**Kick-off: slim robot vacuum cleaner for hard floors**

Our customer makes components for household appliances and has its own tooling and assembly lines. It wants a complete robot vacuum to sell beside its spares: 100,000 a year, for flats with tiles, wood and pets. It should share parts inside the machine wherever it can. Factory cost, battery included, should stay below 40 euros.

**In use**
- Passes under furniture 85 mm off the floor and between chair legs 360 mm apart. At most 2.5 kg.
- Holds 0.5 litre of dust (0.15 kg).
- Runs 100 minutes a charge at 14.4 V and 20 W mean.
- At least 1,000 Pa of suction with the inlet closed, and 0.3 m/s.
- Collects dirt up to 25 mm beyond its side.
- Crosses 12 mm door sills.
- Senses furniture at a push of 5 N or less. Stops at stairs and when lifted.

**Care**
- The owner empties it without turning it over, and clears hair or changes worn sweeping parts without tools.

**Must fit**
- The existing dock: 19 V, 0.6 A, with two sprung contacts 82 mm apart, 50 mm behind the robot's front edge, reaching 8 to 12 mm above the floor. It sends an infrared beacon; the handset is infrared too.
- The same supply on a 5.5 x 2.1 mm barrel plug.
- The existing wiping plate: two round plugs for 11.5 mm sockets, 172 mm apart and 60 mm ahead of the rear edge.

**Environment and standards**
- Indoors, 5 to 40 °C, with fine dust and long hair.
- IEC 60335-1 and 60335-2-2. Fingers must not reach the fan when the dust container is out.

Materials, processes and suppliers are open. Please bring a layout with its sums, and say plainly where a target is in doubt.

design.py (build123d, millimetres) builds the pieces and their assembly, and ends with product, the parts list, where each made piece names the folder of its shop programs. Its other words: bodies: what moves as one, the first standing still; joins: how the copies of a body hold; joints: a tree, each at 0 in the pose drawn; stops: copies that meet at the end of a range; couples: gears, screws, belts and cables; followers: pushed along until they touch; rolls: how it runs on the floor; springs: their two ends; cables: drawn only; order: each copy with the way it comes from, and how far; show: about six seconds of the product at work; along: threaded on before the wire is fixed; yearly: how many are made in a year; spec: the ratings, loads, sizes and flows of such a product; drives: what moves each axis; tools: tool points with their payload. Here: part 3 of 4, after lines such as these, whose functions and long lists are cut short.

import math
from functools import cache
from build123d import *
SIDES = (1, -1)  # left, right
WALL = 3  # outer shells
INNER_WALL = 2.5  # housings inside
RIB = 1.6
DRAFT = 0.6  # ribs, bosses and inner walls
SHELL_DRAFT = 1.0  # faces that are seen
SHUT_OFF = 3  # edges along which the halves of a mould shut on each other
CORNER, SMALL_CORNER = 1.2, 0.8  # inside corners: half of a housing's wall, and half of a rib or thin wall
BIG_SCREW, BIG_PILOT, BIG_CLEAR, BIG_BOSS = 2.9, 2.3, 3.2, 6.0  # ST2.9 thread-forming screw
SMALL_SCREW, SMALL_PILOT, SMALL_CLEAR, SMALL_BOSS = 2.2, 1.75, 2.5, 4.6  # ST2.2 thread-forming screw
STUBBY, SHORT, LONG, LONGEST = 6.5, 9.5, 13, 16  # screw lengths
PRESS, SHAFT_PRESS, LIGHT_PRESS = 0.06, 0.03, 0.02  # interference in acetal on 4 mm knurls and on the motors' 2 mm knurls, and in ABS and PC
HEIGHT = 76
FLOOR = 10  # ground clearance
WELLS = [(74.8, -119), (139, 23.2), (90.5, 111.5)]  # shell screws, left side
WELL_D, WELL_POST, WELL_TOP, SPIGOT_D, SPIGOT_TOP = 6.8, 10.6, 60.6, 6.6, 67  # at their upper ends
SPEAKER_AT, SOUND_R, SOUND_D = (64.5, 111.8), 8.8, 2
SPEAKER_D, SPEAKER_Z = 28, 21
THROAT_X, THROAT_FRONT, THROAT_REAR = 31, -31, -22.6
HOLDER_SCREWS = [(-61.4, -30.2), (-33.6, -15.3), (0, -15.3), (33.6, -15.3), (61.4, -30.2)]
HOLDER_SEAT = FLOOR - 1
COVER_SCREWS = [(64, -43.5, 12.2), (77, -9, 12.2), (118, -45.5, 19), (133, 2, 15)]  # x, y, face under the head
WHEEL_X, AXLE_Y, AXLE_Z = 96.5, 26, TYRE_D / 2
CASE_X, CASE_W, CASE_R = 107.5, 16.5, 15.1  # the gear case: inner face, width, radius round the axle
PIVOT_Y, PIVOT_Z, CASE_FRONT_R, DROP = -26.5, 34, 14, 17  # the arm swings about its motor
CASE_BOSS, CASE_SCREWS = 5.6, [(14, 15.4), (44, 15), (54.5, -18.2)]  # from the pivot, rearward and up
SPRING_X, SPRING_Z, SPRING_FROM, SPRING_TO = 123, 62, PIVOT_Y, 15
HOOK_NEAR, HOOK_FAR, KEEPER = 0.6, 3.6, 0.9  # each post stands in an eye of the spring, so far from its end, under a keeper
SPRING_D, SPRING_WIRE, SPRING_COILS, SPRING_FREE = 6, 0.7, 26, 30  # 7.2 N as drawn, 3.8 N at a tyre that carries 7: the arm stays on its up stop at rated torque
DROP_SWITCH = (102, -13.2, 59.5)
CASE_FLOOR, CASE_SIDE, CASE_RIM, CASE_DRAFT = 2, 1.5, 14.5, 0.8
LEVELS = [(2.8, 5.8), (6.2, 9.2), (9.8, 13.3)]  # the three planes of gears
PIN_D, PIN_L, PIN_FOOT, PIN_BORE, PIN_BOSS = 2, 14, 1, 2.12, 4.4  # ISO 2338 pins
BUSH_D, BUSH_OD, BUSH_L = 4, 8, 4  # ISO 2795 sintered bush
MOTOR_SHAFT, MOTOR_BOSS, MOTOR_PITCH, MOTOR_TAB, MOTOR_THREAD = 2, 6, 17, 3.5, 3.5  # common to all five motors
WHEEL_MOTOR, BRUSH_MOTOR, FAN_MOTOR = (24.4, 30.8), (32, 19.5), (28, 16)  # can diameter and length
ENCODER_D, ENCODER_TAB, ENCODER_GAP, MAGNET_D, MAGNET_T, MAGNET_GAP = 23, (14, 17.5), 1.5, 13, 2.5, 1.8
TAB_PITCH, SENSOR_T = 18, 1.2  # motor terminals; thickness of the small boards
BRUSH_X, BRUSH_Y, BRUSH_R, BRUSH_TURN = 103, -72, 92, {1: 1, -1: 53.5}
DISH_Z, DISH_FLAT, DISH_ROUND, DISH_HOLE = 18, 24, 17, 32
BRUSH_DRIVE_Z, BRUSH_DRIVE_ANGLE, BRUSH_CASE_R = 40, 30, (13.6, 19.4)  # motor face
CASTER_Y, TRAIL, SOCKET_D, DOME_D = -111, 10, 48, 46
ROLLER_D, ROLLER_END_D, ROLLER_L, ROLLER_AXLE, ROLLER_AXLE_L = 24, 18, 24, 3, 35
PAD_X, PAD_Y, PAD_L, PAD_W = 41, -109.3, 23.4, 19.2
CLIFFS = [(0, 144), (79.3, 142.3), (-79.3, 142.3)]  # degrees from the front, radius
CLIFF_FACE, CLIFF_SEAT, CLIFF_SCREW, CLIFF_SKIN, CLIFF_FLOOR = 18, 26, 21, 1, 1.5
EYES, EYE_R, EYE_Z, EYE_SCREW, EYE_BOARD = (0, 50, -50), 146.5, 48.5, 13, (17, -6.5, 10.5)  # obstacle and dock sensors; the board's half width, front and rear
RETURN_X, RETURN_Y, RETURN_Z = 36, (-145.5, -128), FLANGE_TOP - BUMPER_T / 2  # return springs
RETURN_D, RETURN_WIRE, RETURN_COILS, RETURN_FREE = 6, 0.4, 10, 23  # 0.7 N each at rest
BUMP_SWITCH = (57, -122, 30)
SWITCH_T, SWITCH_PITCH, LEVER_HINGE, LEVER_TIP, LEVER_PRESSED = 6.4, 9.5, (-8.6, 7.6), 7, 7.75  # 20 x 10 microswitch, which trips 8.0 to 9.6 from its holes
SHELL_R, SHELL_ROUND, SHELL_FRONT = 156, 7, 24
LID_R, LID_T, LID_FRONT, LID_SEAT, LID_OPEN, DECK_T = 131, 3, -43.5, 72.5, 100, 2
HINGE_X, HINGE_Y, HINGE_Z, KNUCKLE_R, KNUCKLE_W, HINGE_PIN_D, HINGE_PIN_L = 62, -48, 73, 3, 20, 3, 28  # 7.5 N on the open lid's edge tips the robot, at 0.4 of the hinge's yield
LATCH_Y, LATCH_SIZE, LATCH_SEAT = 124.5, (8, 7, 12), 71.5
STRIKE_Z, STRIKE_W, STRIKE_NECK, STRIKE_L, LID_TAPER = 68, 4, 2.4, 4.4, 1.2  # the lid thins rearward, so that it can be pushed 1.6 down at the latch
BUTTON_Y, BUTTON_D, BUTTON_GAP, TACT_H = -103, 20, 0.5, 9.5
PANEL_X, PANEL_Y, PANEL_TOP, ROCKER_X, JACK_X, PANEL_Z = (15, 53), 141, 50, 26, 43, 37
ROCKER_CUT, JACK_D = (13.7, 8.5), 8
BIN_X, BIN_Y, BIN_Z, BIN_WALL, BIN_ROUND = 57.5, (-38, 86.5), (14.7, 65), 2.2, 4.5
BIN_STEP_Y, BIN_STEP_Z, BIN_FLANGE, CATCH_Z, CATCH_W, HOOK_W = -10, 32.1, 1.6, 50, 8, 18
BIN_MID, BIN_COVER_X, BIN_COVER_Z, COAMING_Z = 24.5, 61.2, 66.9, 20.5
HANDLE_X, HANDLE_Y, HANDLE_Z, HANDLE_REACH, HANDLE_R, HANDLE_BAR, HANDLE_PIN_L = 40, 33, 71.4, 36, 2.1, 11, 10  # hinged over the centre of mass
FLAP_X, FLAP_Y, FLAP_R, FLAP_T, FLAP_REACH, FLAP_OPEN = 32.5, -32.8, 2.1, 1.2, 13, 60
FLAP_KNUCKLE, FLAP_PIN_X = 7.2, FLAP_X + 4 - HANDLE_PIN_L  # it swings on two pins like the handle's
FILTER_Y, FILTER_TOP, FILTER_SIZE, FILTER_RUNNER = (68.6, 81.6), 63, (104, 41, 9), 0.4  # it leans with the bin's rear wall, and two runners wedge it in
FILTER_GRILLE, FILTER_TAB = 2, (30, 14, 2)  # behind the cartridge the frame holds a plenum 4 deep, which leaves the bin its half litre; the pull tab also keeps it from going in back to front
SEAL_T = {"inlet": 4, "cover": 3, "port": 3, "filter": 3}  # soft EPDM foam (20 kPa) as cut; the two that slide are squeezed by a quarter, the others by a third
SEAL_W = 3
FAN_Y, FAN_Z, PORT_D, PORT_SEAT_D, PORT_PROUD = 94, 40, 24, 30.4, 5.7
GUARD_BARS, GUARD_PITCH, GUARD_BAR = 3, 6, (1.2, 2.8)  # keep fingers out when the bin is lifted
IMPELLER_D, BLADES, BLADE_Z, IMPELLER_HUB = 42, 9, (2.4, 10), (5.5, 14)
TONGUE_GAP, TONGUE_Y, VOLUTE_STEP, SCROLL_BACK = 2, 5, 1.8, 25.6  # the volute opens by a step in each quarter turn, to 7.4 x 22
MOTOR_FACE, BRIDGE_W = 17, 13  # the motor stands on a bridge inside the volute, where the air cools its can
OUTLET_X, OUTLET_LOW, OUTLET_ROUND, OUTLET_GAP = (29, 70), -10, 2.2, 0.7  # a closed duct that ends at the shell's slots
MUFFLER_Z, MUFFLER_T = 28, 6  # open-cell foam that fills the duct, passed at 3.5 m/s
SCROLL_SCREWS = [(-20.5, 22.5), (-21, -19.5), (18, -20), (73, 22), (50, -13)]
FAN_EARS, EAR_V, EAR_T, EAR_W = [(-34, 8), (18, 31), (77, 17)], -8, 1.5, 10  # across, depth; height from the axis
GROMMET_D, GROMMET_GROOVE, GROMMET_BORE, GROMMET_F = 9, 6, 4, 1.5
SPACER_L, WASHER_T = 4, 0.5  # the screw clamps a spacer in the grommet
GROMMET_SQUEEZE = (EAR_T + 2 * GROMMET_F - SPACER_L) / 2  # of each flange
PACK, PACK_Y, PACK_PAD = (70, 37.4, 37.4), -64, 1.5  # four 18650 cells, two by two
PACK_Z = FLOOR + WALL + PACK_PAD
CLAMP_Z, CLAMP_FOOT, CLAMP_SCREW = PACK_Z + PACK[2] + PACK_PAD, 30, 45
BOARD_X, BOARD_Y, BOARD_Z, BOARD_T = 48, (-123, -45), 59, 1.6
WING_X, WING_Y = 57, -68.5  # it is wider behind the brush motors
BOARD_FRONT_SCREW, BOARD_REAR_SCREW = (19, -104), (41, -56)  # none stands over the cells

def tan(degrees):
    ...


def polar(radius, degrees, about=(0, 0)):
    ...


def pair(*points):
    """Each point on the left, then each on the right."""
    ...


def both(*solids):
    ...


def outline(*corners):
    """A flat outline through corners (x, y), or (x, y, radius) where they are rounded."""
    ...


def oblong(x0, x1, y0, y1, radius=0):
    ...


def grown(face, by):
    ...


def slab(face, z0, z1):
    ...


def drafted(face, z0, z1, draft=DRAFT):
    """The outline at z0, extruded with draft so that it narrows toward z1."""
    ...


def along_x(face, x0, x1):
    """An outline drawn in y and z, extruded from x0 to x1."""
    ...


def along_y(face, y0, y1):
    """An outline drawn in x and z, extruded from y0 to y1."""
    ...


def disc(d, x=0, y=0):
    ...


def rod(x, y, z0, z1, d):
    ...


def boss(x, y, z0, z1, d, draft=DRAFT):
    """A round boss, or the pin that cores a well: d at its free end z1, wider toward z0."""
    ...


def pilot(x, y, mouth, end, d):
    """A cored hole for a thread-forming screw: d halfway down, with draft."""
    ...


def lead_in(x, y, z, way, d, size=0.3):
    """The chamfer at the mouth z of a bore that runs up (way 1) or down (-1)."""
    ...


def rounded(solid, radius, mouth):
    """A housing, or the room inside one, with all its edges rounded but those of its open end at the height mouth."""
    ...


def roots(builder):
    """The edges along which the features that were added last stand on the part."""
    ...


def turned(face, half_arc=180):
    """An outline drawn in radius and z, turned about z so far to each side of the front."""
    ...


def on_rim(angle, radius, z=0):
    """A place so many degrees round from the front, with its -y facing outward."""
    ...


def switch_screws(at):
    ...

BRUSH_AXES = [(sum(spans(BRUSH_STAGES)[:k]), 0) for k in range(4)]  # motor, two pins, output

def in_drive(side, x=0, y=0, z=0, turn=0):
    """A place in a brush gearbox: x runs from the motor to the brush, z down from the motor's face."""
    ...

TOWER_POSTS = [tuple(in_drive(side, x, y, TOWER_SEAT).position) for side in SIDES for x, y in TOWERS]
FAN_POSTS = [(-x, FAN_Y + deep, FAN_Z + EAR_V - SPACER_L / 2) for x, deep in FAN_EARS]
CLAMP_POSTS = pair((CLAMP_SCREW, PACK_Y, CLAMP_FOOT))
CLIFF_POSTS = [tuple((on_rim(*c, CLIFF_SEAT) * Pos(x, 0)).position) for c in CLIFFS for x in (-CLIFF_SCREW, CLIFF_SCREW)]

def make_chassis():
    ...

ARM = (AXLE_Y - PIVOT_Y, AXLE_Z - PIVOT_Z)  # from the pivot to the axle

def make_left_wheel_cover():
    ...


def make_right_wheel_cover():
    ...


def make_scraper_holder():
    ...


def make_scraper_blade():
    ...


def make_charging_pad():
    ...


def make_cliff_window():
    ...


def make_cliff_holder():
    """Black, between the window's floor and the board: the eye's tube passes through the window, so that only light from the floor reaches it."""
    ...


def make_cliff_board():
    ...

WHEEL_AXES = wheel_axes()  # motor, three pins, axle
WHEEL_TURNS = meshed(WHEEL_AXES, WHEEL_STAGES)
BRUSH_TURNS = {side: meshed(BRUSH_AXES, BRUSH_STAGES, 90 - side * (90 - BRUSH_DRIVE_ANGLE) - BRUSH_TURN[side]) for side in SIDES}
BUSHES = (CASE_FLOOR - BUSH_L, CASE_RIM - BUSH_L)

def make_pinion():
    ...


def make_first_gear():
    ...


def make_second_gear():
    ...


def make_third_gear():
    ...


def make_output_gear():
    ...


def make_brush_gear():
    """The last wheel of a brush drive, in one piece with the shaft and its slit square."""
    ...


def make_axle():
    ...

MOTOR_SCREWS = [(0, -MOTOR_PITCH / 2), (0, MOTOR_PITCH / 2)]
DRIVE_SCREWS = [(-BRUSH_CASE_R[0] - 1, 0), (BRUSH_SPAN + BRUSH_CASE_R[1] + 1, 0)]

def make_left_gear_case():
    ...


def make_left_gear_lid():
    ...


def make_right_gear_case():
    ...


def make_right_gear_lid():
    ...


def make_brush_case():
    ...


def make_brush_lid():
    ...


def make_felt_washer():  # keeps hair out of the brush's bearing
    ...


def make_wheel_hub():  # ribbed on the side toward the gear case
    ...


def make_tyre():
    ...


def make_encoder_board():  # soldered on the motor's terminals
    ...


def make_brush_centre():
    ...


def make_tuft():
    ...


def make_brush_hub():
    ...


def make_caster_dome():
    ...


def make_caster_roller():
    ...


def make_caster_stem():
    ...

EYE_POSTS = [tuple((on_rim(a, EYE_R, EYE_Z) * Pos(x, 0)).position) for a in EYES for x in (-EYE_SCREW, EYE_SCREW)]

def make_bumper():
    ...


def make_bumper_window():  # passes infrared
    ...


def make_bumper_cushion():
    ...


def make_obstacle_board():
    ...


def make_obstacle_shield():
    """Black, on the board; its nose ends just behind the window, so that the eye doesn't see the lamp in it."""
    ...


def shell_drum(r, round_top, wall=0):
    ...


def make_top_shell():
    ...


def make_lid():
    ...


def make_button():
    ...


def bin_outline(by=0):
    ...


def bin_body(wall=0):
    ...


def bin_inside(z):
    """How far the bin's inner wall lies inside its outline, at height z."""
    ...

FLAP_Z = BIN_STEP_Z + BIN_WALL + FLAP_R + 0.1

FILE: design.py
FILTER_HALF = (FILTER_TOP - BIN_Z[0] - BIN_WALL) / 2
LEAN = Rot(SHELL_DRAFT, 0, 0)  # both seals at the rear lie parallel to the bin's wall, so they are squeezed evenly


def flap_bearing(wall=0):
    """The eye for a pin of the flap, cored through the floor over the inlet seal; with a wall, the lug round it."""
    r, foot = PIN_D / 2 + 0.2 + wall, BIN_STEP_Z - 1 + 1.5 * wall
    front = [(BIN_Y[0] + BIN_WALL, FLAP_Z + r), (BIN_Y[0] + BIN_WALL, foot)] if wall else [(FLAP_Y - r, FLAP_Z + r, r - 0.1), (FLAP_Y - r - 0.05, foot)]
    arch = outline((FLAP_Y + r + 0.05, foot), (FLAP_Y + r, FLAP_Z + r, r - 0.1), *front)
    return along_x(arch, 0, BIN_X) & drafted(oblong(FLAP_X + 0.1, FLAP_X + 3.3, 2 * FLAP_Y, 0), BIN_STEP_Z - 1, FLAP_Z + 4, SHUT_OFF)


def bin_port(y0, y1):
    return along_y(disc(PORT_D, 0, FAN_Z), y0, y1)


def make_bin():
    top, floor = BIN_Z[1], BIN_Z[0] + BIN_WALL
    with BuildPart() as tub:
        add(rounded(bin_body(), 1.5, top))
        add(slab(bin_outline(BIN_FLANGE), top - BIN_WALL, top))
        add(both(drafted(oblong(BIN_X - 1, BIN_X + BIN_FLANGE, BIN_MID - CATCH_W / 2, BIN_MID + CATCH_W / 2), top - BIN_WALL, CATCH_Z)))  # catches for the cover
        add(rounded(bin_body(BIN_WALL), BIN_WALL / 2, top), mode=Mode.SUBTRACT)
        add(along_x(outline((BIN_Y[1] - 2.6, BIN_Z[0]), (BIN_Y[1], BIN_Z[0]), (BIN_Y[1], BIN_Z[0] + 4.4)), -BIN_X, BIN_X), mode=Mode.SUBTRACT)  # lead-in past the port seal
        front = FILTER_Y[0] - FILTER_HALF * tan(SHELL_DRAFT) - FILTER_RUNNER - 0.05  # guides and a sill, against which the filter's seal pushes it
        add(both(drafted(oblong(BIN_X - 5.5, BIN_X - 1, front - 2.2, front), floor - 0.5, FILTER_TOP - 1)))
        add(slab(oblong(-BIN_X + 2, BIN_X - 2, front - 1.9, front - 0.3), floor - 0.5, floor + 2.5))
        add(both(flap_bearing(1.2)))
        add([*both(flap_bearing()), slab(oblong(-THROAT_X, THROAT_X, THROAT_FRONT, THROAT_REAR, 2), BIN_STEP_Z - 1, FLAP_Z), bin_port(BIN_Y[1] - 3.5, BIN_Y[1] + 1)], mode=Mode.SUBTRACT)
    return tub.part


def hook_taper():
    """Seen from the side, a barb and the steel that forms it taper alike, from a window in the cover."""
    half = CATCH_W / 2 + 0.4
    return drafted(oblong(BIN_X - 0.4, BIN_COVER_X + 5, BIN_MID - half, BIN_MID + half), BIN_COVER_Z + BIN_WALL + 1, CATCH_Z - 4, SHUT_OFF)


def hook_windows(by=0):
    return both(drafted(oblong(0, BIN_X + BIN_FLANGE + 0.3 + by, 0, 2 * BIN_MID), BIN_COVER_Z + BIN_WALL + 1, CATCH_Z - by) & hook_taper())


def handle_holes(d, x0, x1):
    return both(along_x(disc(d, HANDLE_Y, HANDLE_Z), x0, x1))


def make_bin_cover():
    z, top, face = BIN_COVER_Z, BIN_COVER_Z + BIN_WALL, BIN_X + BIN_FLANGE + 0.3
    arm = outline((face, z + 1), (face + 0.25, CATCH_Z - 3), (BIN_COVER_X - 0.35, CATCH_Z - 3), (BIN_COVER_X - 0.1, z + 1))  # 7 N bends it off its catch
    barb = outline((face - 0.03, z + 1), (face - 0.22, CATCH_Z), (face - 1.2, CATCH_Z), (face - 1.2, CATCH_Z - 0.5), (face + 0.4, CATCH_Z - 2.9), (face + 0.8, CATCH_Z - 2.9), (face + 0.8, z + 1))
    lug = outline((HANDLE_Y - 4, top - 0.5), (HANDLE_Y + 4, top - 0.5), (HANDLE_Y + 2.2, HANDLE_Z + 2.4, 2), (HANDLE_Y - 2.2, HANDLE_Z + 2.4, 2))
    with BuildPart() as cover:
        add(slab(oblong(-BIN_COVER_X, BIN_COVER_X, BIN_Y[0] - BIN_FLANGE, BIN_Y[1] + BIN_FLANGE, 5), z, top))
        add(drafted(bin_outline(-BIN_WALL - 0.3), z, FILTER_TOP + 0.3).cut(drafted(bin_outline(-BIN_WALL - 1.6), FILTER_TOP, z)))
        add(drafted(oblong(-BIN_X + 3, BIN_X - 3, FILTER_Y[1] - 8, FILTER_Y[1] - 6.4), z, FILTER_TOP + 0.15))  # holds the filter down
        add(hook_windows(), mode=Mode.SUBTRACT)
        add(both(along_y(arm, 0, 2 * BIN_MID) & drafted(oblong(0, 80, BIN_MID - HOOK_W / 2, BIN_MID + HOOK_W / 2), top, 0), along_y(barb, 0, 2 * BIN_MID) & hook_taper()))
        add(both(along_x(lug, 0, 80) & drafted(oblong(HANDLE_X + 0.25, HANDLE_X + 4.2, 0, 2 * HANDLE_Y), z, HEIGHT)))
        add(handle_holes(PIN_BORE, HANDLE_X, HANDLE_X + 5), mode=Mode.SUBTRACT)
    return cover.part


def make_bin_handle():
    """A bail that folds flat toward the front; its origin lies on its hinge."""
    bar = HANDLE_BAR
    with BuildPart() as handle:
        add(slab(outline((-HANDLE_X, 0), (-HANDLE_X, -HANDLE_REACH, 22), (HANDLE_X, -HANDLE_REACH, 22), (HANDLE_X, 0), (HANDLE_X - bar, 0), (HANDLE_X - bar, bar - HANDLE_REACH, 22 - bar),
                         (bar - HANDLE_X, bar - HANDLE_REACH, 22 - bar), (bar - HANDLE_X, 0)), -HANDLE_R, 0.8))
        add(both(along_x(disc(2 * HANDLE_R), HANDLE_X - bar, HANDLE_X)))
        add(slab(oblong(-12, 12, -HANDLE_REACH, 3 - HANDLE_REACH), -HANDLE_R, -0.6), mode=Mode.SUBTRACT)  # room for a fingernail
        add(both(along_x(disc(PIN_D - LIGHT_PRESS), HANDLE_X + 4 - HANDLE_PIN_L, HANDLE_X)), mode=Mode.SUBTRACT)
    return handle.part


def make_inlet_flap():
    """Its origin lies on its hinge; a fin meets the bin's front wall when the air has lifted it."""
    wall = BIN_Y[0] + bin_inside(FLAP_Z + 4.7) - FLAP_Y
    fin = polar(5, math.degrees(math.acos(wall / 5)) - FLAP_OPEN)
    under = -FLAP_R - 0.1
    with BuildSketch() as knuckle:
        Circle(FLAP_R)
        Polygon((0, 0), (0, under), (FLAP_R + 1.6, under), polar(FLAP_R, 25), align=None)
    with BuildPart() as flap:
        add(slab(outline((-FLAP_X, 0), (FLAP_X, 0), (FLAP_X, FLAP_REACH, 0.5), (-FLAP_X, FLAP_REACH, 0.5)), under, under + FLAP_T))
        add(both(along_x(knuckle.face(), FLAP_X - FLAP_KNUCKLE, FLAP_X)))
        add(both(along_x(outline((0.6, under + 0.6), (fin[0] + 4, under + 0.6), (fin[0] + 1, fin[1] - 0.3), fin), 14, 15.2)))
        pin = rod(0, 0, FLAP_PIN_X, FLAP_X, PIN_D - LIGHT_PRESS).fuse(lead_in(0, 0, FLAP_X, -1, PIN_D - LIGHT_PRESS))
        add(both(pin.moved(Plane.YZ.location)), mode=Mode.SUBTRACT)
    return flap.part


def make_filter_frame():
    """Its origin is the middle of its dusty face, and z runs rearward."""
    deep, half = FILTER_Y[1] - FILTER_Y[0], FILTER_HALF
    runner = outline((-half, 1), (-half, -FILTER_RUNNER), (half, -FILTER_RUNNER - 2 * half * tan(SHELL_DRAFT + DRAFT)), (half, 1))
    low, high = (BIN_X - bin_inside(z) - 0.15 for z in (BIN_Z[0] + BIN_WALL, FILTER_TOP))
    (w, h, t), (tab_w, tab_l, tab_t), top = FILTER_SIZE, FILTER_TAB, half - deep * tan(DRAFT)
    with BuildPart() as frame:
        add(drafted(outline((-low, -half, 1), (low, -half, 1), (high, half, 1), (-high, half, 1)), deep, 0))
        add(both(along_x(runner, 0, BIN_X) & drafted(oblong(w / 2 + 0.2, w / 2 + 1.8, 2 - half, half - 2), 1, -3)))
        tab = outline((-tab_w / 2 - 2, 1), (-tab_w / 2, -tab_l, 5), (tab_w / 2, -tab_l, 5), (tab_w / 2 + 2, 1))
        add(along_y(tab, 0, 2 * half) & drafted(oblong(-tab_w, tab_w, top - tab_t - 0.3, top - 0.1), 1, -tab_l - 1))
        add(drafted(oblong(-w / 2 - 0.2, w / 2 + 0.2, -h / 2 - 0.2, h / 2 + 0.2), deep, FILTER_GRILLE), mode=Mode.SUBTRACT)
        with BuildSketch():
            with GridLocations(25, 0, 4, 1):
                RectangleRounded(23, h - 6, 2)
        extrude(amount=FILTER_GRILLE, mode=Mode.SUBTRACT)
    return frame.part


def make_filter_mesh():
    with BuildPart() as mesh:
        with BuildSketch():
            RectangleRounded(FILTER_SIZE[0] - 2, FILTER_SIZE[1] - 2, 2)
        extrude(amount=0.5)
    return mesh.part


def cut_sheet(outer, inner, thick):
    """A seal or pad, die-cut from sheet."""
    with BuildPart() as piece:
        with BuildSketch():
            add(outer)
            if inner:
                add(inner, mode=Mode.SUBTRACT)
        extrude(amount=thick)
    return piece.part


def make_inlet_seal():
    return cut_sheet(oblong(-THROAT_X - 6, THROAT_X + 6, THROAT_FRONT - 4.5, THROAT_REAR + 4.5, 3), oblong(-THROAT_X, THROAT_X, THROAT_FRONT, THROAT_REAR, 2), SEAL_T["inlet"])


def make_cover_seal():
    return cut_sheet(bin_outline(1), bin_outline(-BIN_WALL - 0.3), SEAL_T["cover"])


def make_filter_seal():
    """Between the filter and the bin's rear wall, so that no air reaches the port round the frame."""
    w, h = FILTER_SIZE[0] / 2 + 2, FILTER_HALF - 0.2
    return cut_sheet(oblong(-w, w, -h, h, 1.5), oblong(SEAL_W - w, w - SEAL_W, SEAL_W - h, h - SEAL_W, 1.5), SEAL_T["filter"])


def make_port_seal():
    return cut_sheet(disc(PORT_D + 2 * SEAL_W + 0.2), disc(PORT_D), SEAL_T["port"])


def make_battery_pad():
    return cut_sheet(oblong(-30, 30, -15, 15, 2), None, 2)


# Fan; x runs toward the outlet, y up and z rearward

VOLUTE_TOP = IMPELLER_D / 2 + TONGUE_GAP + 3 * VOLUTE_STEP


@cache
def volute():
    """Three arcs about the corners of a small square, from the tongue round to the outlet, and the outlet's box."""
    a, (near, far) = VOLUTE_STEP / 2, OUTLET_X
    r = IMPELLER_D / 2 + TONGUE_GAP + a
    tongue = math.degrees(math.asin((TONGUE_Y + a) / r))
    arcs = [((-a, -a), r, tongue, -90), ((-a, a), r + VOLUTE_STEP, -90, -180), ((a, a), r + 2 * VOLUTE_STEP, 180, 90)]
    tip = polar(r, tongue, (-a, -a))
    with BuildSketch() as sketch:
        with BuildLine():
            for centre, radius, start, end in arcs:
                ThreePointArc(*[polar(radius, angle, centre) for angle in (start, (start + end) / 2, end)])
            Polyline((a, VOLUTE_TOP), (far, VOLUTE_TOP), (far, OUTLET_LOW), (near, OUTLET_LOW), (near, TONGUE_Y), tip)
        make_face()
        for corner in ((far, VOLUTE_TOP), (far, OUTLET_LOW), (near, OUTLET_LOW), (near, TONGUE_Y), tip):
            fillet(sketch.vertices().sort_by_distance((*corner, 0))[0], OUTLET_ROUND)
    return sketch.face()


def scroll_outline(by=0):
    return grown(volute(), by) if by else volute()


def outlet_duct(wall=0):
    """From the cover's face rearward, longer than it is kept."""
    return drafted(oblong(OUTLET_X[0] - wall, OUTLET_X[1] + wall, OUTLET_LOW - wall, VOLUTE_TOP + wall, OUTLET_ROUND + wall), RIB, SHELL_R - FAN_Y)


def motor_bridge(wall=CASE_FLOOR):
    """A strip of a cup that is sunk into the scroll's back: two legs, and a floor for the motor's face."""
    cup = drafted(disc(FAN_MOTOR[0] + 0.4 + 2 * wall), SCROLL_BACK, MOTOR_FACE - wall)
    return cup & drafted(oblong(-BRIDGE_W / 2, BRIDGE_W / 2, -VOLUTE_TOP, VOLUTE_TOP), SCROLL_BACK, 0, SHUT_OFF)


def fan_ear(x, deep):
    """A shelf with an open slot for a grommet, on the scroll's back or side."""
    x0, x1 = x - EAR_W / 2, x + EAR_W / 2
    x0, x1, root = (x0, x1, SCROLL_BACK - 1) if deep > SCROLL_BACK else (min(x0, OUTLET_X[1]), max(x1, -IMPELLER_D / 2), RIB)
    shelf = drafted(oblong(x0, x1, EAR_V - EAR_T / 2 - (deep - root) * tan(DRAFT), EAR_V + EAR_T / 2 + (deep - root) * tan(DRAFT)), root, deep + 4.5)
    r = GROMMET_GROOVE / 2
    return shelf.cut(along_y(outline((x - r, deep - r, r - 0.05), (x + r, deep - r, r - 0.05), (x + r + 0.1, deep + 6), (x - r - 0.1, deep + 6)), EAR_V - 2, EAR_V + 2))


def inside_shell(gap):
    return shell_drum(SHELL_R, SHELL_ROUND, WALL + gap).moved(FAN.inverse())


def make_fan_scroll():
    floor = SCROLL_BACK - CASE_FLOOR
    with BuildPart() as room:
        add(rounded(drafted(scroll_outline(), RIB, floor), SMALL_CORNER, RIB))
        add(motor_bridge(), mode=Mode.SUBTRACT)
        fillet(roots(room).filter_by(GeomType.CIRCLE), SMALL_CORNER)
        add(outlet_duct())
    with BuildPart() as scroll:
        add([drafted(scroll_outline(RIB), RIB, SCROLL_BACK), outlet_duct(RIB) & inside_shell(OUTLET_GAP)])
        fillet(scroll.edges().filter_by(Axis.Y).filter_by_position(Axis.Z, floor, SCROLL_BACK + 1).sort_by(SortBy.LENGTH)[-1], SMALL_CORNER)
        add([fan_ear(x, deep) for x, deep in FAN_EARS])
        fillet(scroll.edges(Select.NEW).filter_by(lambda edge: edge.bounding_box().size.Z > EAR_W / 2), SMALL_CORNER)
        add([boss(x, y, RIB, SHORT + 2.5, SMALL_BOSS) for x, y in SCROLL_SCREWS])
        add(room.part, mode=Mode.SUBTRACT)
        add(boss(0, 0, SCROLL_BACK, MOTOR_FACE, FAN_MOTOR[0] + 0.2, SHELL_DRAFT), mode=Mode.SUBTRACT)
        add([*[pilot(x, y, RIB, SHORT + 1, SMALL_PILOT) for x, y in SCROLL_SCREWS], rod(0, 0, RIB, MOTOR_FACE, MOTOR_BOSS + 0.1), *[rod(x, y, RIB, MOTOR_FACE, 3.2) for x, y in MOTOR_SCREWS]], mode=Mode.SUBTRACT)
        add([lead_in(0, 0, MOTOR_FACE, -1, MOTOR_BOSS + 0.1), lead_in(0, 0, SCROLL_BACK, -1, FAN_MOTOR[0] + 0.5)], mode=Mode.SUBTRACT)
    return scroll.part


PORT_SEAT = Pos(0, 0, -PORT_PROUD) * LEAN
GUARD_Z = 0.5 - PORT_PROUD


def make_fan_cover():
    bar_w, bar_l = GUARD_BAR
    with BuildPart() as cover:
        add([slab(scroll_outline(RIB), 0, RIB), *[rod(x, y, 0, RIB, SMALL_BOSS + 0.6) for x, y in SCROLL_SCREWS]])
        add(boss(0, 0, RIB / 2, -PORT_PROUD - 1, PORT_SEAT_D) & (PORT_SEAT * rod(0, 0, 0, 9, 2 * PORT_SEAT_D)))  # seat for the seal
        fillet(roots(cover), SMALL_CORNER)
        add(slab(scroll_outline(-0.15), RIB, RIB + 0.7).cut(slab(scroll_outline(-1.1), 0, SCROLL_BACK)))  # locating lip
        add(turned(outline((0, -PORT_PROUD - 1), (PORT_D / 2, -PORT_PROUD - 1), (PORT_D / 2, GUARD_Z + 1), (PORT_D / 2 + 0.1, -0.5), (PORT_D / 2 + 1.5, RIB), (0, RIB))), mode=Mode.SUBTRACT)
        with BuildSketch(Plane.XY.offset(GUARD_Z)):
            with GridLocations(GUARD_PITCH, 0, GUARD_BARS, 1):
                Rectangle(bar_w, 2 * PORT_D)
            Circle(PORT_D / 2 + 0.5, mode=Mode.INTERSECT)
        extrude(amount=bar_l)
        add([rod(x, y, 0, RIB, SMALL_CLEAR) for x, y in SCROLL_SCREWS], mode=Mode.SUBTRACT)
    return cover.part


FAN_SHAFT_L = 9.5


def make_impeller():
    (z0, z1), (nose, end), tip, bore = BLADE_Z, IMPELLER_HUB, IMPELLER_D / 2, MOTOR_SHAFT - SHAFT_PRESS
    with BuildSketch() as vane:  # curved back from the way it turns
        SlotArc(Edge.make_three_point_arc(polar(PORT_D / 2, 0), polar(PORT_D / 4 + tip / 2, 22), polar(tip - 0.9, 34)), 1.5)
    with BuildPart() as impeller:
        add(rod(0, 0, z1, z1 + RIB, IMPELLER_D))
        with PolarLocations(0, BLADES):
            add(drafted(vane.face(), z1, z0, SHELL_DRAFT))
        add([Solid.make_cone(1.8, 3.4, z1 - nose, Plane((0, 0, nose))), boss(0, 0, z1, end, 6)])
        add([rod(0, 0, MOTOR_FACE - FAN_SHAFT_L, end, bore), lead_in(0, 0, end, -1, bore)], mode=Mode.SUBTRACT)
    return impeller.part


def make_exhaust_foam():
    by = MUFFLER_Z * tan(DRAFT) - 0.1
    return cut_sheet(oblong(OUTLET_X[0] + by, OUTLET_X[1] - by, OUTLET_LOW + by, VOLUTE_TOP - by, OUTLET_ROUND), None, MUFFLER_T)


# Battery clamp and main board

def clamp_room(wall=0):
    return drafted(oblong(-PACK[0] / 2 - 3 - wall, PACK[0] / 2 + 3 + wall, PACK_Y - 30, PACK_Y + 30), CLAMP_FOOT, CLAMP_Z + wall, SHELL_DRAFT)


def clamp_ends():
    """The strap's width, which tapers upward."""
    return drafted(oblong(-80, 80, PACK_Y - 16, PACK_Y + 16), CLAMP_FOOT, HEIGHT, SHUT_OFF)


def make_battery_clamp():
    screws, foot_rear = pair(BOARD_REAR_SCREW), BOARD_REAR_SCREW[1] + 4.5
    with BuildPart() as clamp:
        add(rounded(clamp_room(INNER_WALL), CORNER, CLAMP_FOOT) & clamp_ends())
        add(slab(oblong(-CLAMP_SCREW - 4.5, CLAMP_SCREW + 4.5, PACK_Y - 7, foot_rear, 4), CLAMP_FOOT, CLAMP_FOOT + WALL))
        fillet(roots(clamp).filter_by_position(Axis.Z, CLAMP_FOOT + 1, HEIGHT), SMALL_CORNER)
        add([boss(x, y, CLAMP_FOOT, BOARD_Z, SMALL_BOSS + 0.4) for x, y in screws])
        add(rounded(clamp_room(), CORNER, CLAMP_FOOT), mode=Mode.SUBTRACT)
        add([*[pilot(x, y, BOARD_Z, BOARD_Z - 7, SMALL_PILOT) for x, y in screws], *[boss(x, y, CLAMP_FOOT, BOARD_Z - 9, 2.4) for x, y in screws],
             *[rod(x, y, z, z + WALL, BIG_CLEAR) for x, y, z in CLAMP_POSTS]], mode=Mode.SUBTRACT)
    return clamp.part


BOARD_SCREWS = pair(BOARD_FRONT_SCREW, BOARD_REAR_SCREW)
TACT_LEGS = [(x, BUTTON_Y + y) for x in (-3.25, 3.25) for y in (-2.25, 2.25)]


def board_corners(inset=0):
    edge = [(BOARD_X - inset, BOARD_Y[0] + inset), (BOARD_X - inset, WING_Y + inset), (WING_X - inset, WING_Y + inset), (WING_X - inset, BOARD_Y[1] - inset)]
    return edge + [(-x, y) for x, y in reversed(edge)]


def make_main_board():
    with BuildPart() as board:
        add(slab(outline(*[(x, y, 1) for x, y in board_corners()]), 0, BOARD_T))
        add([rod(x, y, 0, BOARD_T, SMALL_CLEAR) for x, y in BOARD_SCREWS] + [rod(x, y, 0, BOARD_T, 1.1) for x, y in TACT_LEGS], mode=Mode.SUBTRACT)
    return board.part


# Bought parts and springs

def pan_screw(d, length, head, high, point):
    """Pan head with a cross recess; the shank points to -z."""
    with BuildPart() as screw:
        add(turned(outline((0, -length), (d / 2 - point * 0.48, -length), (d / 2, point - length), (d / 2, 0), (head / 2, 0), (head / 2, high * 0.55), (head * 0.33, high), (0, high))))
        with PolarLocations(0, 2, angular_range=180):
            add(along_y(outline((-head * 0.3, high + 0.1), (0, high * 0.25), (head * 0.3, high + 0.1)), -d * 0.11, d * 0.11), mode=Mode.SUBTRACT)
    return screw.part


def make_big_screw():
    return pan_screw(BIG_SCREW, SHORT, 5.5, 2.4, 2.3)


def make_small_short_screw():
    return pan_screw(SMALL_SCREW, STUBBY, 4.2, 1.8, 1.75)


def make_big_long_screw():
    return pan_screw(BIG_SCREW, LONG, 5.5, 2.4, 2.3)


def make_shell_screw():
    return pan_screw(BIG_SCREW, LONGEST, 5.5, 2.4, 2.3)


def make_small_screw():
    return pan_screw(SMALL_SCREW, SHORT, 4.2, 1.8, 1.75)


def make_small_long_screw():
    return pan_screw(SMALL_SCREW, LONG, 4.2, 1.8, 1.75)


def make_motor_screw():
    return pan_screw(3, 5, 5.6, 2.4, 0.4)


def dowel(d, length):
    with BuildPart() as pin:
        Cylinder(d / 2, length, align=(Align.CENTER, Align.CENTER, Align.MIN))
        chamfer(pin.edges().filter_by(GeomType.CIRCLE), d / 10)
    return pin.part


def make_gear_pin():
    return dowel(PIN_D, PIN_L)


def make_lid_pin():
    return dowel(HINGE_PIN_D, HINGE_PIN_L)


def make_handle_pin():
    return dowel(PIN_D, HANDLE_PIN_L)


def make_caster_axle():
    return dowel(ROLLER_AXLE, ROLLER_AXLE_L)


def ring(d, bore, length, edge=0):
    with BuildPart() as part:
        with BuildSketch():
            Circle(d / 2)
            Circle(bore / 2, mode=Mode.SUBTRACT)
        extrude(amount=length)
        if edge:
            chamfer(part.edges().filter_by(GeomType.CIRCLE), edge)
    return part.part


def make_bush():
    return ring(BUSH_OD, BUSH_D, BUSH_L, 0.2)


def make_encoder_magnet():
    return ring(MAGNET_D, MOTOR_SHAFT - 0.03, MAGNET_T, 0.2)


def make_wheel_spring():
    length, r, eye = SPRING_TO - SPRING_FROM, (SPRING_D - SPRING_WIRE) / 2, HOOK_FAR + 0.4
    with BuildPart() as spring:
        with Locations((0, 0, eye)):
            add(ring(SPRING_D, SPRING_D - 2 * SPRING_WIRE, length - 2 * eye))
        with Locations((0, 0, r), (0, 0, length - r)):
            Torus(r, SPRING_WIRE / 2 - 0.01, rotation=(90, 0, 0))
        add(slab(oblong(-SPRING_D, SPRING_D, -SPRING_D, SPRING_D), 0, length), mode=Mode.INTERSECT)  # its length counts to the middle of the wire
    return spring.part


def make_bumper_spring():
    return ring(RETURN_D, RETURN_D - 2 * RETURN_WIRE, RETURN_Y[1] - RETURN_Y[0])


FAN_SOCKET = (0, -8, 4)  # on the fan motor's back, and its height


def motor_can(d, length, socket=False):
    """Its face lies on z = 0, with two M3 threads; two terminals or a socket stand out behind."""
    with BuildPart() as can:
        add(turned(outline((0, 1.5), (MOTOR_BOSS / 2, 1.5), (MOTOR_BOSS / 2, 0), (d / 2, 0, 0.9), (d / 2, 2 - length), (d / 2 - 0.5, 2 - length), (d / 2 - 0.5, -length), (MOTOR_BOSS / 2, -length), (MOTOR_BOSS / 2, -length - 1.2), (0, -length - 1.2))))
        with Locations(*([(*FAN_SOCKET[:2], -length)] if socket else pair((TAB_PITCH / 2, 0, -length)))):
            Box(*((9.9, 4.5, FAN_SOCKET[2]) if socket else (0.4, 2, MOTOR_TAB)), align=(Align.CENTER, Align.CENTER, Align.MAX))
        add([rod(0, 0, -length - 2, 2, MOTOR_SHAFT + 0.04), *[rod(x, y, -MOTOR_THREAD, 0, 3) for x, y in MOTOR_SCREWS]], mode=Mode.SUBTRACT)
    return can.part


def motor_shaft(front, rear):
    with BuildPart() as shaft:
        add(rod(0, 0, -rear, front, MOTOR_SHAFT))
        chamfer(shaft.edges().filter_by(GeomType.CIRCLE), 0.2)
    return shaft.part


ENCODER_Z = -WHEEL_MOTOR[1] - ENCODER_GAP
MAGNET_Z = ENCODER_Z - SENSOR_T - MAGNET_GAP - MAGNET_T


def make_wheel_motor():
    return motor_can(*WHEEL_MOTOR)


def make_wheel_motor_shaft():
    return motor_shaft(LEVELS[1][0], -MAGNET_Z)


def make_brush_motor():
    return motor_can(*BRUSH_MOTOR)


def make_brush_motor_shaft():
    return motor_shaft(LEVELS[1][0], BRUSH_MOTOR[1] + 1)


def make_fan_motor():
    return motor_can(*FAN_MOTOR, socket=True)


def make_fan_motor_shaft():
    return motor_shaft(FAN_SHAFT_L, FAN_MOTOR[1] + 1)


SWITCH_TAGS = (-8, 0.8, 8)  # common, normally open, normally closed


def make_microswitch():
    """It lies on its broad side, with the lever at +y and the solder tags at -y."""
    with BuildPart() as case:
        add(slab(oblong(-9.9, 9.9, -2.9, 7.3, 0.4), 0, SWITCH_T))
        with Locations(*[(x, -6.1, SWITCH_T / 2) for x in SWITCH_TAGS]):
            Box(0.5, 6.4, 3.2)
        add([rod(x, y, 0, SWITCH_T, 2.35) for x, y, z in switch_screws((0, 0, 0))], mode=Mode.SUBTRACT)
        with Locations((-2.5, 5.9, SWITCH_T / 2)):
            Box(2.9, 2.8, 2.1, mode=Mode.SUBTRACT)  # the plunger's guide
        with Locations((*LEVER_HINGE, SWITCH_T / 2)):
            Cylinder(0.65, 3.8, mode=Mode.SUBTRACT)
    return case.part


def make_microswitch_lever():
    with BuildPart() as lever:
        with Locations(Location((*LEVER_HINGE, SWITCH_T / 2), (0, 0, 12.5))):
            Cylinder(0.6, 3.6)
            Box(16, 0.3, 3.6, align=(Align.MIN, Align.CENTER, Align.CENTER))
        add(along_y(disc(2, -2.5, SWITCH_T / 2), 6.3, 8.85))  # the plunger
    return lever.part


def make_tactile_switch():
    with BuildPart() as body:
        add(slab(oblong(-3, 3, -3, 3), 0, 3.5))
        with Locations(*[(x, y - BUTTON_Y, -1.1) for x, y in TACT_LEGS]):
            Box(0.6, 0.7, 4.8)
        add(rod(0, 0, 2.2, 3.5, 3.7), mode=Mode.SUBTRACT)
    return body.part


def make_tactile_plunger():
    with BuildPart() as plunger:
        add(rod(0, 0, 2.7, TACT_H, 3.5))
        chamfer(plunger.faces().sort_by(Axis.Z)[-1].edges(), 0.15)
    return plunger.part


def make_power_switch():
    """A 15 x 10.5 snap-in rocker switch; its rim seats on z = 0."""
    with BuildPart() as housing:
        add([slab(oblong(-7.5, 7.5, -5.25, 5.25, 1), 0, 1.5), slab(oblong(-6.6, 6.6, -4.1, 4.1), -10.5, 0), *both(along_y(outline((6.55, -1.4), (7.3, -2.4), (6.55, -6.8)), -1.9, 1.9))])
        add([slab(oblong(-5.6, 5.6, -3.4, 3.4), -4, 2), along_y(disc(1.3, 0, 0.75), -3.85, 3.85)], mode=Mode.SUBTRACT)
        with Locations((0, 0, -13.5), (5, 0, -13.5)):
            Box(0.8, 2.8, 6)
    return housing.part


def make_power_rocker():
    with BuildPart() as rocker:
        with BuildSketch(Plane.XZ):
            with Locations(Location((0, 0.75), 11)):
                Circle(5.45)
                Polygon((0, 1.05), (5.45, 2.1), (5.45, -2), (-5.45, -2), (-5.45, 2.1), align=None, mode=Mode.INTERSECT)
        extrude(amount=3.25, both=True)
        add(along_y(disc(1.2, 0, 0.75), -3.8, 3.8))
    return rocker.part


def make_charging_socket():
    """For a 5.5 x 2.1 barrel plug."""
    with BuildPart() as socket:
        add(turned(outline((0, -13), (3.25, -13), (3.25, -8), (JACK_D / 2, -8), (JACK_D / 2, 0), (5, 0), (5, 2), (2.9, 2), (2.9, -7), (1, -7), (1, 0), (0, 0))))
    return socket.part


def make_socket_nut():
    with BuildPart() as nut:
        with BuildSketch():
            RegularPolygon(6.5, 6, major_radius=False, rotation=30)
            Circle(JACK_D / 2, mode=Mode.SUBTRACT)
        extrude(amount=4)
    return nut.part


def make_speaker():
    """Its rim lies on z = 0, and it sounds downward."""
    r = SPEAKER_D / 2
    with BuildPart() as speaker:
        add(turned(outline((r - 2, 0), (r, 0), (r, 1.1), (r - 2.3, 1.1), (11, 3.1), (6.75, 3.1), (6.75, 5, 0.5), (0, 5), (0, 0.8), (4.9, 2), (r - 2, 0.6))))
        with Locations((0, -8.9, 3.4)):
            Box(5, 3.6, 0.6)  # solder pads
    return speaker.part


def make_fan_grommet():
    z = EAR_T + GROMMET_F
    with BuildPart() as grommet:
        add(turned(outline((GROMMET_BORE / 2, 0), (GROMMET_D / 2, 0, 0.6), (GROMMET_D / 2, GROMMET_F, 0.6), (GROMMET_GROOVE / 2, GROMMET_F), (GROMMET_GROOVE / 2, z), (GROMMET_D / 2, z, 0.6), (GROMMET_D / 2, z + GROMMET_F, 0.6), (GROMMET_BORE / 2, z + GROMMET_F))))
    return grommet.part


def make_fan_spacer():
    return ring(GROMMET_BORE, BIG_CLEAR, SPACER_L)


def make_fan_washer():
    return ring(7, BIG_CLEAR, WASHER_T)


def make_battery():
    with BuildPart() as pack:
        Box(*PACK, align=(Align.CENTER, Align.CENTER, Align.MIN))
        fillet(pack.edges().filter_by(Axis.X), 9.2)
    return pack.part


def make_hepa_filter():
    w, h, t = FILTER_SIZE
    with BuildPart() as cartridge:
        add(slab(oblong(-w / 2, w / 2, -h / 2, h / 2), 0, t))
        with GridLocations(4, 0, 25, 1):  # pleats
            add(along_y(outline((-1.7, t + 0.1), (0, 1.5), (1.7, t + 0.1)), 1.5 - h / 2, h / 2 - 1.5), mode=Mode.SUBTRACT)
    return cartridge.part


def make_lid_latch():
    """A push-push latch that snaps into the deck; the lid's strike bears on its slider, whose jaws and cam are left out."""
    x, y, z = LATCH_SIZE
    with BuildPart() as latch:
        add([slab(oblong(-x / 2 - 1.2, x / 2 + 1.2, -y / 2 - 1.2, y / 2 + 1.2, 0.5), 0, 1), slab(oblong(-x / 2, x / 2, -y / 2, y / 2), -z, 0),
             *both(along_y(outline((x / 2 - 0.1, -DECK_T), (x / 2 + 0.6, -DECK_T), (x / 2 - 0.1, -7)), -1.5, 1.5))])
        add(slab(oblong(-STRIKE_W / 2 - 0.7, STRIKE_W / 2 + 0.7, -STRIKE_L / 2 - 0.6, STRIKE_L / 2 + 0.6), STRIKE_Z - LATCH_SEAT, 1), mode=Mode.SUBTRACT)
    return latch.part


# Places

def in_arm(side, x=0, y=0, z=0, turn=0):
    """A place in a wheel unit: x runs rearward from the pivot, y up and z outboard from the motor's face."""
    return Pos(side * CASE_X, PIVOT_Y, PIVOT_Z) * Plane.YZ.location * Pos(x, y, side * z) * Rot(0, 0, turn) * Rot(90 - 90 * side, 0, 0)

def in_trains(k, z=0):
    """Shaft k, counted from the motor, of the four gear trains: left and right wheel, left and right brush."""
    return [in_arm(s, *WHEEL_AXES[k], z, WHEEL_TURNS[k]) for s in SIDES] + [in_drive(s, *BRUSH_AXES[k], z, BRUSH_TURNS[s][k]) for s in SIDES]


def at_switch(side, at):
    """A microswitch with its lever toward the front and the lever's tip outboard."""
    x, y, z = at
    return Pos(x, y, z + SWITCH_T) * Rot(180, 0, 0) if side > 0 else Pos(-x, y, z) * Rot(0, 0, 180)


def facing_rear(x, y, z):
    return Plane((x, y, z), x_dir=(-1, 0, 0), z_dir=(0, 1, 0)).location


def across(side, x, y, z):
    """Its z axis points outboard."""
    return Pos(side * x, y, z) * Rot(0, 90 * side, 0)


UPSIDE_DOWN = Rot(0, 180, 0)
FAN = facing_rear(0, FAN_Y, FAN_Z)
FAN_MOTOR_AT = FAN * Pos(0, 0, MOTOR_FACE) * UPSIDE_DOWN
FILTER = facing_rear(0, FILTER_Y[1], FILTER_TOP - FILTER_HALF) * LEAN * Pos(0, 0, FILTER_Y[0] - FILTER_Y[1])
BRUSHES = [Pos(s * BRUSH_X, BRUSH_Y) * Rot(0, 0, BRUSH_TURN[s]) for s in SIDES]
SWITCHES = [at_switch(s, at) for at in (DROP_SWITCH, BUMP_SWITCH) for s in SIDES]
ROCKER = facing_rear(ROCKER_X, PANEL_Y, PANEL_Z)
ROLLER_AT = (0, CASTER_Y - TRAIL, ROLLER_D / 2)
ENCODERS = [in_arm(s, 0, 0, ENCODER_Z, 90 - 90 * s) * UPSIDE_DOWN for s in SIDES]
CLIFF_TOP = CLIFF_SEAT + RIB + SENSOR_T

if __name__ == "__main__":
    small_short, big, big_long, small, small_long, motor_screw = make_small_short_screw(), make_big_screw(), make_big_long_screw(), make_small_screw(), make_small_long_screw(), make_motor_screw()
    pinion, first_gear, second_gear, third_gear, output_gear, brush_gear = make_pinion(), make_first_gear(), make_second_gear(), make_third_gear(), make_output_gear(), make_brush_gear()
    gear_pin, bush, axle, wheel_hub, tyre = make_gear_pin(), make_bush(), make_axle(), make_wheel_hub(), make_tyre()
    wheel_motor, wheel_shaft, brush_motor, brush_shaft = make_wheel_motor(), make_wheel_motor_shaft(), make_brush_motor(), make_brush_motor_shaft()
    encoder, magnet, wheel_spring, bumper_spring = make_encoder_board(), make_encoder_magnet(), make_wheel_spring(), make_bumper_spring()
    brush_case, brush_lid, felt, centre, brush_hub, tuft = make_brush_case(), make_brush_lid(), make_felt_washer(), make_brush_centre(), make_brush_hub(), make_tuft()
    pad, cliff_window, cliff_board, obstacle_board = make_charging_pad(), make_cliff_window(), make_cliff_board(), make_obstacle_board()
    switch, lever, grommet, battery_pad, lid_pin, handle_pin = make_microswitch(), make_microswitch_lever(), make_fan_grommet(), make_battery_pad(), make_lid_pin(), make_handle_pin()
    spacer, washer, cliff_holder, obstacle_shield, shell_screw = make_fan_spacer(), make_fan_washer(), make_cliff_holder(), make_obstacle_shield(), make_shell_screw()
    assembly = Compound(children=[
        Location() * make_chassis(),  # Chassis-1
        Location() * make_left_wheel_cover(),  # Left wheel cover-1
        Location() * make_right_wheel_cover(),  # Right wheel cover-1
        *[Pos(*at) * UPSIDE_DOWN * big for at in pair(*COVER_SCREWS)],  # Cover screw
        Location() * make_scraper_holder(),  # Scraper holder-1
        Location() * make_scraper_blade(),  # Scraper blade-1
        *[Pos(x, y, HOLDER_SEAT) * UPSIDE_DOWN * small for x, y in HOLDER_SCREWS],  # Scraper screw
        *[Pos(x, y, FLOOR) * pad for x, y in pair((PAD_X, PAD_Y))],  # Charging pad
        *[on_rim(*c) * cliff_window for c in CLIFFS],  # Cliff window
        *[on_rim(*c) * cliff_holder for c in CLIFFS],  # Cliff holder
        *[on_rim(*c, CLIFF_TOP) * Rot(180, 0, 0) * cliff_board for c in CLIFFS],  # Cliff board
        *[Pos(x, y, CLIFF_TOP) * small for x, y, z in CLIFF_POSTS],  # Cliff screw
        in_arm(1) * make_left_gear_case(),  # Left gear case-1
        in_arm(1) * make_left_gear_lid(),  # Left gear lid-1
        in_arm(-1) * Rot(180, 0, 0) * make_right_gear_case(),  # Right gear case-1
        in_arm(-1) * Rot(180, 0, 0) * make_right_gear_lid(),  # Right gear lid-1
        *[in_arm(s, x, y, CASE_W) * small for s in SIDES for x, y in CASE_SCREWS],  # Gear lid screw
        *[in_arm(s) * wheel_motor for s in SIDES],  # Wheel motor
        *[in_arm(s) * wheel_shaft for s in SIDES],  # Wheel motor shaft
        *[unit * Pos(x, y, CASE_FLOOR) * motor_screw for unit in (*map(in_arm, SIDES), *map(in_drive, SIDES), FAN_MOTOR_AT) for x, y in MOTOR_SCREWS],  # Motor screw
        *[at * pinion for at in in_trains(0)],  # Pinion
        *[at * first_gear for at in in_trains(1)],  # First gear
        *[at * second_gear for at in in_trains(2)],  # Second gear
        *[at * third_gear for at in in_trains(3)[:2]],  # Third gear
        *[in_trains(k, PIN_FOOT)[unit] * gear_pin for unit in range(4) for k in (1, 2, 3)],  # Gear pin
        *[in_arm(s, *ARM) * output_gear for s in SIDES],  # Output gear
        *[in_arm(s, *ARM) * axle for s in SIDES],  # Axle
        *[in_arm(s, *ARM, z) * bush for s in SIDES for z in BUSHES],  # Bush
        *[in_arm(s, *ARM, WHEEL_X - CASE_X) * wheel_hub for s in SIDES],  # Wheel hub
        *[in_arm(s, *ARM, WHEEL_X - CASE_X) * tyre for s in SIDES],  # Tyre
        *[at * encoder for at in ENCODERS],  # Encoder board
        *[in_arm(s, 0, 0, MAGNET_Z) * magnet for s in SIDES],  # Encoder magnet
        *[facing_rear(s * SPRING_X, SPRING_FROM, SPRING_Z) * wheel_spring for s in SIDES],  # Wheel spring
        *[at * switch for at in SWITCHES],  # Microswitch
        *[at * lever for at in SWITCHES],  # Microswitch lever
        *[Pos(x, y, z + SWITCH_T) * small_long for at in (DROP_SWITCH, BUMP_SWITCH) for x, y, z in pair(*switch_screws(at))],  # Switch screw
        *[in_drive(s) * brush_case for s in SIDES],  # Brush case
        *[in_drive(s) * brush_lid for s in SIDES],  # Brush lid
        *[in_drive(s, x, y, CASE_W) * small for s in SIDES for x, y in DRIVE_SCREWS],  # Brush lid screw
        *[Pos(x, y, z + INNER_WALL) * big for x, y, z in TOWER_POSTS],  # Brush drive screw
        *[in_drive(s) * brush_motor for s in SIDES],  # Brush motor
        *[in_drive(s) * brush_shaft for s in SIDES],  # Brush motor shaft
        *[at * Pos(0, 0, BRUSH_DRIVE_Z) * Rot(180, 0, 0) * brush_gear for at in BRUSHES],  # Brush gear
        *[at * Pos(0, 0, DISH_Z - 1.5) * felt for at in BRUSHES],  # Felt washer
        *[at * centre for at in BRUSHES],  # Brush centre
        *[at * brush_hub for at in BRUSHES],  # Brush hub
        *[at * Rot(0, 0, 120 * k) * tuft for at in BRUSHES for k in range(3)],  # Tuft
        Pos(0, CASTER_Y) * make_caster_dome(),  # Caster dome-1
        Pos(0, CASTER_Y) * make_caster_stem(),  # Caster stem-1
        across(1, *ROLLER_AT) * make_caster_roller(),  # Caster roller-1
        across(1, -ROLLER_AXLE_L / 2, *ROLLER_AT[1:]) * make_caster_axle(),  # Caster axle-1
        FAN * make_fan_scroll(),  # Fan scroll-1
        FAN * make_fan_cover(),  # Fan cover-1
        FAN * make_impeller(),  # Impeller-1
        FAN_MOTOR_AT * make_fan_motor(),  # Fan motor-1
        FAN_MOTOR_AT * make_fan_motor_shaft(),  # Fan motor shaft-1
        *[FAN * Pos(x, y) * UPSIDE_DOWN * small for x, y in SCROLL_SCREWS],  # Fan cover screw
        FAN * PORT_SEAT * Pos(0, 0, -SEAL_T["port"]) * make_port_seal(),  # Port seal-1
        FAN * Pos(0, 0, MUFFLER_Z) * make_exhaust_foam(),  # Exhaust foam-1
        *[Pos(x, y, z - GROMMET_SQUEEZE) * grommet for x, y, z in FAN_POSTS],  # Fan grommet
        *[Pos(*at) * spacer for at in FAN_POSTS],  # Fan spacer
        *[Pos(x, y, z + SPACER_L) * washer for x, y, z in FAN_POSTS],  # Fan washer
        *[Pos(x, y, z + SPACER_L + WASHER_T) * big_long for x, y, z in FAN_POSTS],  # Fan screw
        Pos(*SPEAKER_AT, SPEAKER_Z) * make_speaker(),  # Speaker-1
        ROCKER * make_power_switch(),  # Power switch-1
        ROCKER * make_power_rocker(),  # Power rocker-1
        facing_rear(JACK_X, PANEL_Y + 0.03, PANEL_Z) * make_charging_socket(),  # Charging socket-1
        facing_rear(JACK_X, PANEL_Y - 5.95, PANEL_Z) * make_socket_nut(),  # Socket nut-1
        *[Pos(0, PACK_Y, z) * battery_pad for z in (FLOOR + WALL, CLAMP_Z - 2)],  # Battery pad
        Pos(0, PACK_Y, PACK_Z) * make_battery(),  # Battery-1
        Location() * make_battery_clamp(),  # Battery clamp-1
        *[Pos(x, y, z + WALL) * big for x, y, z in CLAMP_POSTS],  # Clamp screw
        Pos(0, 0, BOARD_Z) * make_main_board(),  # Main board-1
        *[Pos(x, y, BOARD_Z + BOARD_T) * small_short for x, y in BOARD_SCREWS],  # Board screw
        Pos(0, BUTTON_Y, BOARD_Z + BOARD_T) * make_tactile_switch(),  # Tactile switch-1
        Pos(0, BUTTON_Y, BOARD_Z + BOARD_T) * make_tactile_plunger(),  # Tactile plunger-1
        Pos(0, BUTTON_Y) * make_button(),  # Button-1
        Location() * make_bumper(),  # Bumper-1
        Location() * make_bumper_window(),  # Bumper window-1
        Location() * make_bumper_cushion(),  # Bumper cushion-1
        *[on_rim(a, EYE_R, EYE_Z - SENSOR_T) * obstacle_board for a in EYES],  # Obstacle board
        *[on_rim(a, EYE_R, EYE_Z) * obstacle_shield for a in EYES],  # Obstacle shield
        *[Pos(x, y, z - SENSOR_T) * UPSIDE_DOWN * small for x, y, z in EYE_POSTS],  # Obstacle screw
        *[facing_rear(s * RETURN_X, RETURN_Y[0], RETURN_Z) * bumper_spring for s in SIDES],  # Bumper spring
        Location() * make_top_shell(),  # Top shell-1
        *[Pos(x, y, WELL_TOP - WALL) * UPSIDE_DOWN * shell_screw for x, y in pair(*WELLS)],  # Shell screw
        Location() * make_lid(),  # Lid-1
        *[across(s, HINGE_X - HINGE_PIN_L / 2, HINGE_Y, HINGE_Z) * lid_pin for s in SIDES],  # Lid pin
        Pos(0, LATCH_Y, LATCH_SEAT) * make_lid_latch(),  # Lid latch-1
        Location() * make_bin(),  # Bin-1
        Location() * make_bin_cover(),  # Bin cover-1
        Pos(0, HANDLE_Y, HANDLE_Z) * make_bin_handle(),  # Bin handle-1
        *[across(s, HANDLE_X + 4 - HANDLE_PIN_L, HANDLE_Y, HANDLE_Z) * handle_pin for s in SIDES],  # Handle pin
        *[across(s, FLAP_PIN_X, FLAP_Y, FLAP_Z) * handle_pin for s in SIDES],  # Flap pin
        Pos(0, FLAP_Y, FLAP_Z) * make_inlet_flap(),  # Inlet flap-1
        Pos(0, 0, BIN_STEP_Z - SEAL_T["inlet"]) * make_inlet_seal(),  # Inlet seal-1
        Pos(0, 0, BIN_COVER_Z - SEAL_T["cover"]) * make_cover_seal(),  # Cover seal-1
        FILTER * make_filter_frame(),  # Filter frame-1
        FILTER * Pos(0, 0, -0.5) * make_filter_mesh(),  # Filter mesh-1
        FILTER * Pos(0, 0, FILTER_GRILLE) * make_hepa_filter(),  # HEPA filter-1
        FILTER * Pos(0, 0, FILTER_Y[1] - FILTER_Y[0]) * make_filter_seal(),  # Filter seal-1
    ])


# The product

def copies(name, *numbers):
    return [f"{name}-{n}" for n in numbers]


def made(name, material, finish, **more):
    return {name: {"folder": name.lower().replace(" ", "_"), "material": material, "finish": finish, **more}}


def bought(name, sold_as, material, finish, grams, **more):
    return {name: {"bought": sold_as, "material": material, "finish": finish, "grams": grams, **more}}


def standard(size, *names, finish="zinc steel"):
    return {name: {"bought": size, "finish": finish} for name in names}


def motor(name, sold_as, grams, shaft):
    threads = [{"male": False, "d": 3, "pitch": 0.5, "from": [x, y, 0], "to": [x, y, -MOTOR_THREAD]} for x, y in MOTOR_SCREWS]
    return bought(name, sold_as, "steel", "zinc steel", grams - shaft, threads=threads) | bought(f"{name} shaft", sold_as, "steel", "steel", shaft)


def point(place, x=0, y=0, z=0):
    return list((place * Pos(x, y, z)).position)


def hinge(name, on, at, axis, **more):
    return {"name": name, "type": "hinge", "on": on, "moves": name, "at": list(at), "axis": list(axis), **more}


def put(*names, way=None, travel=30):
    return {"put": list(names), **({"from": list(way), "travel": travel} if way else {})}


BLACK, GREEN, WHITE, CLEAR = "#2e2e30 plastic", "#bccfae plastic", "#e8e6dc plastic", "clear"
UP, DOWN, FRONT, REAR = (0, 0, 1), (0, 0, -1), (0, -1, 0), (0, 1, 0)
HANDS = [(1, "left", 1), (2, "right", -1)]  # copy number, name, side
MICROSWITCH, TACTILE = "snap-action limit switch 20 x 10 x 6.4 with a 16 mm leaf lever, 0.5 N, trips at 8.8 +-0.8 from its holes, 30 V 1 A", "tactile switch 6 x 6 x 9.5, through-hole, 1.6 N"
HINGE_PIN = f"knurled hinge pin {PIN_D} x {HANDLE_PIN_L}, straight knurl at one end"
ROCKER_SWITCH = "rectangular rocker switch 15 x 10.5, cut-out 13.5 x 8.5, 1-pole, 3 A"

pieces = {}
for name in ("Chassis", "Top shell", "Lid", "Bumper", "Left wheel cover", "Right wheel cover", "Scraper holder", "Left gear case", "Right gear case", "Left gear lid", "Right gear lid", "Wheel hub",
             "Brush case", "Battery clamp", "Cliff holder", "Obstacle shield"):
    pieces |= made(name, "ABS", BLACK)
for name in ("Fan scroll", "Fan cover", "Filter frame"):
    pieces |= made(name, "ABS", "grey plastic")
for name, material in (("Pinion", "acetal (POM)"), ("First gear", "PA6"), ("Second gear", "acetal (POM)"), ("Third gear", "PA6"), ("Output gear", "acetal (POM)"), ("Impeller", "acetal (POM)")):
    pieces |= made(name, material, WHITE)
for name in ("Inlet seal", "Cover seal", "Filter seal", "Port seal", "Battery pad", "Exhaust foam"):
    pieces |= made(name, "foam", "dark grey foam")
for name in ("Main board", "Cliff board", "Encoder board", "Obstacle board"):
    pieces |= made(name, "FR4", "black" if name == "Cliff board" else "green")
pieces |= (
